**Background**

Truck gearbox builders need a bearing for the loose gears on a main shaft. While a gear is not selected it turns on the shaft. Once selected, it locks to the shaft and carries full tooth load. The product is a needle roller and cage assembly without rings: the rollers run directly on the shaft and in the gear. It is sold for new gearboxes and as a spare.

**Goals**

- Carry a peak radial load of 45 kN at standstill, with a static safety factor of 2 to ISO 76.
- Run unloaded at up to 3,000 rpm between gear and shaft.
- Tolerate the slight tilt of a wide helical gear.
- Stay in one piece when handled: no roller may fall out, whichever way it is held.
- Slide into place by hand, without special tools.

**Constraints**

- Journal: 75 h5. Gear bore: 83 G6. Both are hardened to at least 58 HRC and ground.
- Seat between the side faces: 35 H12 long. Nothing else limits size or mass.
- Gear oil arrives through drillings in the shaft, at -30 to 140 °C. There are no seals.
- Volume: 100,000 a year.
- Works cost: no more than €6 each.
- The maker is a rolling-bearing works. Its press tools can cut but cannot coin, and it has no labour for assembly by hand.

---

**What the gear asks of the bearing**

There are two duties, and they never coincide. Under load the gear is locked to the shaft and the rollers stand still, so the static rating governs. With 45 kN and a factor of 2, I need 90 kN. When the gear runs free there is little load, but the cage must turn steadily in hot oil. A third duty comes before either: the assembly must survive handling with every roller in place.

The raceways fix the roller diameter at (83 - 75) / 2 = 4 mm and the pitch circle at 79 mm. Number, length and arrangement are mine to choose.

**Two short rows instead of one long one**

A full set of rollers without a cage would carry most, but neighbouring rollers rub with opposed surfaces, and nothing holds them in the fitter's hand. That is why the brief asks for a cage.

One row could use rollers about 29 mm long and would carry more than two short rows, with half as many rollers to make. It loses on tilt. A long roller under a tilted gear is loaded unevenly and pushed askew, while two short ones can each find their own speed. The cage bars would also span about 29 mm instead of 13 mm, and bend some eleven times as far under the same push, since deflection grows with the cube of the span.

I take two rows of 26, in line, with their middles 16.3 mm apart. The rollers are 12.8 mm long with 0.3 mm edge radii, which leaves 12.2 mm of effective length. The static rating is 44 × (1 - 4/79) × 52 × 12.2 × 4 = 106 kN. Twenty-two a row would just miss 90 kN. Twenty-six still leaves bars about 5.4 mm wide on the pitch circle, with room for the marks that lock the rollers in.

**A steel cage that rides in the gear**

A moulded polyamide cage would be cheap, but long service in oil at 140 °C embrittles it. It also grows more than steel. An extra 20 millionths per kelvin over 120 K is 0.2 mm on this diameter, nearly all the guiding clearance. The cage is steel.

It could be guided by the journal or by the gear's bore. I choose the bore, because oil is thrown outward and keeps those lands wet. An outside diameter can also be ground centreless in one pass, while a thin bore would have to be chucked.

The cage is 82.8 h6 outside and 76.8 mm inside. At the widest tolerances it moves 0.13 mm off centre in the gear. Its bore stands 0.9 mm off the journal, so only rollers touch the inner raceway. At 34.7 mm wide it has 0.3 to 0.55 mm of end clearance in the seat.

**Pockets that let oil through**

Each pocket is 4.15 mm wide on the pitch circle and 13.0 mm long. That gives 0.15 mm of side play, and 0.2 to 0.4 mm of end play with rollers 12.6 to 12.8 mm long.

The punch needs rounded corners, here 0.8 mm. In a plain rectangular pocket these would strike the roller's 0.3 mm edge. So each pocket widens to 5.4 mm at its ends, which clears the edge and opens gaps of up to 0.7 mm beside a centred roller for oil. A groove 4.5 mm wide and 0.6 mm deep runs round the outside over each row and spreads this oil along the gear's bore.

**Keeping 52 rollers in**

A punch leaves straight walls, and a 4 mm roller falls through a 4.15 mm slot. Lips are needed on both sides of the pitch circle. The cage wall reaches 1.1 mm inside that circle and 1.9 mm outside it, so there is metal for both.

Coining the lips first and snapping the rollers past them would be quick, but these press tools can't coin. Instead, each roller is laid in its pocket and the bar edges are staked round it. As no roller has to pass the lips afterwards, the gap can be a firm 3.7 mm.

Four outer lips, each 1.5 mm long, sit on either side of the oil groove. The groove's floor is too low to form a full lip there. Two inner lips are 8 mm long, so that a loose roller's end tips little into the journal's way.

In service the lips must not rub. A roller lying against its pocket wall can still float about 0.25 mm in or out, against the cage's 0.13 mm.

**From strip to ring**

The cage could be turned from tube, but then 5.2 million pockets a year would have to be milled. The cost aim decides for boron strip 22MnB5 (entered as S355), 3.5 mm thick, with the pockets punched and shaved flat. The strip is rolled to a radius about eleven times its thickness, which turns the pocket walls radial.

The butt weld runs through one pair of pockets. Only the three rings are joined, 2.7 + 3.3 + 2.7 = 8.7 mm of weld instead of the full width. Those two pockets are shaved again after welding.

Turning then finishes the faces, rims, grooves and bore. The cage is hardened and tempered to about 32 HRC, because it must still take staking. Grinding, tumbling and a thin phosphate coat follow.

**Rollers matched to each other**

The rollers are 100Cr6, hardened through, because they carry the whole gear load. They are cropped from wire and squared in a die, then hardened, tumbled, ground centreless and superfinished. The radius eases by 0.01 mm over the last 1.5 mm at each end, against edge load when the gear tilts.

All 52 in a bearing come from one 0.002 mm diameter group, since oversize rollers would take more than their share. At 5.2 million a year the works makes its own, so no stock length binds me. Only strip, wire and consumables are bought.

**Order of assembly**

1. Wash the cage, and inspect the weld, pockets and roundness.
2. Set it on an indexing mandrel.
3. Feed one roller radially into a pocket of each row, hold both on the pitch circle, and stake six lips round each.
4. Index and repeat, 26 times in all.
5. Check that every roller is present, turns and stays in.
6. Spin the assembly between gauges, demagnetize, wash, oil and pack.

**Check against the brief**

- **Static load:** met if both rows share the load equally. The shortest rollers still give 104 kN, a factor of 2.3 at 45 kN. A gear load above about 52 kN would need more or longer rollers. The rating doesn't cover fretting: with the gear locked, the load still travels round the standing rollers as the shaft turns, so raceway wear must be tested before release.
- **3,000 rpm:** to be tested. The cage turns at 75-to-83 rolling speed, 0.525 of the gear's, so its lands slide at 0.475 × 3,000 rpm × π × 0.0828 m = 6.2 m/s. Staking keeps the cage softer than a hard-cased one, and wear is the open question.
- **Gear tilt:** two short rows and eased roller ends serve it. To be tested. Tilt loads one row more than the other, and each keeps a factor of 2 only up to 26 kN. The gearbox builder must still give the tilt and the tilting moment, from which each row's share has to be worked out.
- **Captive rollers:** to be tested. The 3.7 mm gaps are small enough to hold 4 mm rollers, but the strength of the staked lips is unproven.
- **Fitting by hand:** to be tested, and it depends on lead-in chamfers. Loose rollers drop about 0.39 mm inward and 0.44 mm outward, and an end can tip further. The journal needs a chamfer of about 1.5 mm or more, the gear's bore needs a lead-in too, and the bearing must be started centred.
- **Seat and raceways:** met. Running clearance is 0.012 to 0.051 mm on the diameter.
- **Temperature:** served by all-steel pieces. To be tested.
- **Volume:** to be tested on the line. Punched strip and automatic staking serve it.
- **€6:** not costed. Strip instead of tube, centreless grinding and a single roller size serve it.

Two weak spots remain. Staking breaks the phosphate on the lips, which then rely on oil until fitted. Side play also depends on how the bars curve in rolling: if they stay flat it could fall to an estimated 0.07 mm. The first cages must be measured, and the shaving punches widened if it is under 0.1 mm.

design.py (build123d, millimetres) builds the pieces and their assembly, and ends with product, the parts list, where each made piece names the folder of its shop programs. Its other words: bodies: what moves as one, the first standing still; joints: a tree, each at 0 in the pose drawn; order: each copy with the way it comes from, and how far; show: about six seconds of the product at work; stands: false if it is held, hung or bolted down; set: formed after fitting; spins: how it spins; part_of: the larger machine; yearly: how many are made in a year; spec: the ratings, loads, sizes and flows of such a product.

FILE: design.py
from math import asin, degrees, radians, sqrt, tan

from build123d import *


# Rollers: they run on a journal 75 h5 and in a gear bore 83 G6; 106 kN static, 50 kN dynamic
JOURNAL_D = 75
BORE_D = 83
ROLLER_D = (BORE_D - JOURNAL_D) / 2  # ISO 3096 grade 2: superfinished, and all 52 from one gauge group, 0 to 0.002 under
ROLLER_L = 12.8
ROLLER_L_UNDER = 0.2  # its tolerance, all below size; the ends stay as headed
ROLLER_EDGE = 0.3  # radius
END_RELIEF = 0.01  # the radius falls by this toward each end, against edge load
END_RELIEF_L = 1.5
PITCH_R = (JOURNAL_D + BORE_D) / 4
COUNT = 26  # in each row
ROW_PITCH = 16.3

# Cage ring, rolled from strip
# Its laser butt weld runs through one pair of pockets, which are shaved after it; the rest is turned flush
WIDTH = 34.7  # for a seat 35 H12
OUTER_R = 41.4  # ground h6: the gear bore guides it, and lets it run 0.13 off centre at most
INNER_R = 38.4
RIM_R = 0.8
ROWS = [(WIDTH - ROW_PITCH) / 2, (WIDTH + ROW_PITCH) / 2]
GROOVE_W = 4.5  # oil groove round each row
GROOVE_DEPTH = 0.6
GROOVE_FLANK = 35
GROOVE_RUN = GROOVE_DEPTH / tan(radians(GROOVE_FLANK))

# Pockets, all alike: widths on the pitch circle; the walls are shaved, and lie radially
POCKET_W = ROLLER_D + 0.15
WALL_ANGLE = degrees(asin(POCKET_W / 2 / PITCH_R))
POCKET_L = ROLLER_L + 0.2
POCKET_CORNER = 0.8
RELIEF_W = 5.4  # oil reliefs at the four corners
RELIEF_L = 1.5
RELIEF_RUN = 0.6

# Lips, staked with the roller in its pocket: four from the outside, two from the bore
# They only hold it for handling: lying on a wall it still floats 0.25 each way, twice as far as the cage can move
LIP_GAP = 3.7
LIP_LAND = 0.3
LIP_SLOPE = 25
OUTER_LIP_FROM = 1.2  # from the pitch circle to the tip
OUTER_LIP_AT = 3.25  # from the roller's middle
OUTER_LIP_L = 1.5
INNER_LIP_FROM = 1.15  # its tip is the bore's edge
INNER_LIP_L = 8  # long, so that a loose roller tips little into the journal's way
# Each stake mark lies at its lip and displaces the lip's metal; both are placed from the pocket's middle
DENT_TO = 2.7  # a flat dent on each outer lip
NOTCH_AT = 2.4  # a chisel notch in the bore leans the bar's edge over as the inner lip
NOTCH_DEPTH = 0.25
NOTCH_ANGLE = 60


def pocket_outline():
    """Corners of a pocket as (across, along)."""
    end = POCKET_L / 2
    quarter = [(POCKET_W / 2, end - RELIEF_L - RELIEF_RUN), (RELIEF_W / 2, end - RELIEF_L), (RELIEF_W / 2, end)]
    half = [(u, -v) for u, v in reversed(quarter)] + quarter
    return half + [(-u, -v) for u, v in half]


def pocket(staked):
    """The room for one roller, about its centre; +x is outward."""
    height = (RELIEF_W - LIP_GAP) / 2
    base = LIP_LAND + 2 * height / tan(radians(LIP_SLOPE))
    notch_root = sqrt(INNER_R**2 - NOTCH_AT**2) + NOTCH_DEPTH - PITCH_R
    outer = [Plane.XY.offset(z) for z in (-OUTER_LIP_AT, OUTER_LIP_AT)]
    lips = [(outer, OUTER_LIP_FROM + LIP_LAND / 2, OUTER_LIP_L), ([Plane.XY], -INNER_LIP_FROM - LIP_LAND / 2, INNER_LIP_L)]
    with BuildPart() as room:
        with BuildSketch(Plane.YZ.rotated((0, 0, -WALL_ANGLE))) as outline:
            Polygon(*pocket_outline(), align=None)
            fillet(outline.vertices(), POCKET_CORNER)
        extrude(amount=ROLLER_D / 2, both=True)
        split(bisect_by=Plane.XZ)
        if staked:
            for planes, x, length in lips:
                with BuildSketch(*planes), Locations((x, -LIP_GAP / 2)):
                    Trapezoid(base, height, LIP_SLOPE, align=(Align.CENTER, Align.MAX))
                extrude(amount=length / 2, both=True, mode=Mode.SUBTRACT)
            with BuildSketch(*outer), Locations((OUTER_LIP_FROM + LIP_LAND, 0)):
                Rectangle(ROLLER_D / 2, DENT_TO, align=(Align.MIN, Align.MAX))
            extrude(amount=OUTER_LIP_L / 2, both=True)
            with BuildSketch(), Locations((notch_root, -NOTCH_AT)):
                Triangle(A=NOTCH_ANGLE, b=2 * NOTCH_DEPTH, c=2 * NOTCH_DEPTH, rotation=-90, align=(Align.CENTER, Align.MAX))
            extrude(amount=INNER_LIP_L / 2, both=True)
        mirror(about=Plane.XZ)
    return room.part


SEATS = [Pos(0, 0, z) * place for z in ROWS for place in PolarLocations(PITCH_R, COUNT, 90)]


def make_cage(staked=True):
    room = pocket(staked)
    with BuildPart() as cage:
        with BuildSketch(Plane.XZ):
            with Locations((INNER_R, 0)):
                RectangleRounded(OUTER_R - INNER_R, WIDTH, RIM_R, align=Align.MIN)
            with Locations(*[(OUTER_R, z) for z in ROWS]):
                Trapezoid(GROOVE_W, GROOVE_DEPTH, GROOVE_FLANK, rotation=90, align=(Align.CENTER, Align.MIN), mode=Mode.SUBTRACT)
        revolve(axis=Axis.Z)
        add([seat * room for seat in SEATS], mode=Mode.SUBTRACT)
    return cage.part


def roller_flank():
    """The running face as (radius, along)."""
    half = [(ROLLER_D / 2, ROLLER_L / 2 - END_RELIEF_L), (ROLLER_D / 2 - END_RELIEF, ROLLER_L / 2)]
    return [(r, -z) for r, z in reversed(half)] + half


def make_roller():
    with BuildPart() as roller:
        with BuildSketch(Plane.XZ):
            Polygon((0, -ROLLER_L / 2), *roller_flank(), (0, ROLLER_L / 2), align=None)
        revolve(axis=Axis.Z)
        fillet(roller.faces().filter_by(Plane.XY).edges(), ROLLER_EDGE)
    return roller.part


if __name__ == "__main__":
    cage, roller = make_cage(), make_roller()
    assembly = Compound(children=[
        Location((0, 0, 0)) * cage,  # Cage-1
        *[seat * roller for seat in SEATS],  # Roller
    ])

ROLLERS = {f"Roller-{n}": seat for n, seat in enumerate(SEATS, 1)}
ORBIT = 180  # of the cage round a still journal, on which the rollers roll without slip
product = {
    "name": "Double-row needle roller and cage assembly 75 x 83 x 35",
    "yearly": 100000,
    "part_of": "truck gearbox",
    "pieces": {
        # The lips can't be coined in the die, so they are staked, and the cage is left no harder than that allows
        "Cage": {"folder": "cage", "material": "structural steel S355", "finish": "blackened steel", "set": True},
        "Roller": {"folder": "roller", "material": "bearing steel 100Cr6", "finish": "steel"},
    },
    "bodies": {"cage": ["Cage-1"], **{name: [name] for name in ROLLERS}},
    # The rollers have no pins: they are loose but captive in their pockets, and the gearbox's raceways turn them
    "joints": [{"name": name, "type": "hinge", "on": "cage", "moves": name, "at": list(seat.position), "axis": [0, 0, 1]} for name, seat in ROLLERS.items()],
    "order": [{"put": ["Cage-1"]}, *[{"put": [name], "from": list(seat.x_axis.direction), "travel": 6} for name, seat in ROLLERS.items()]],
    "stands": False,
    "spins": {"axis": [0, 0, 1], "at": [0, 0, 0]},
    "show": [{"move": {"spin": ORBIT, **{name: ORBIT * JOURNAL_D / ROLLER_D for name in ROLLERS}}, "seconds": 6, "steady": True}],
    "spec": {"size": [BORE_D, BORE_D, WIDTH], "grams": 180},
}
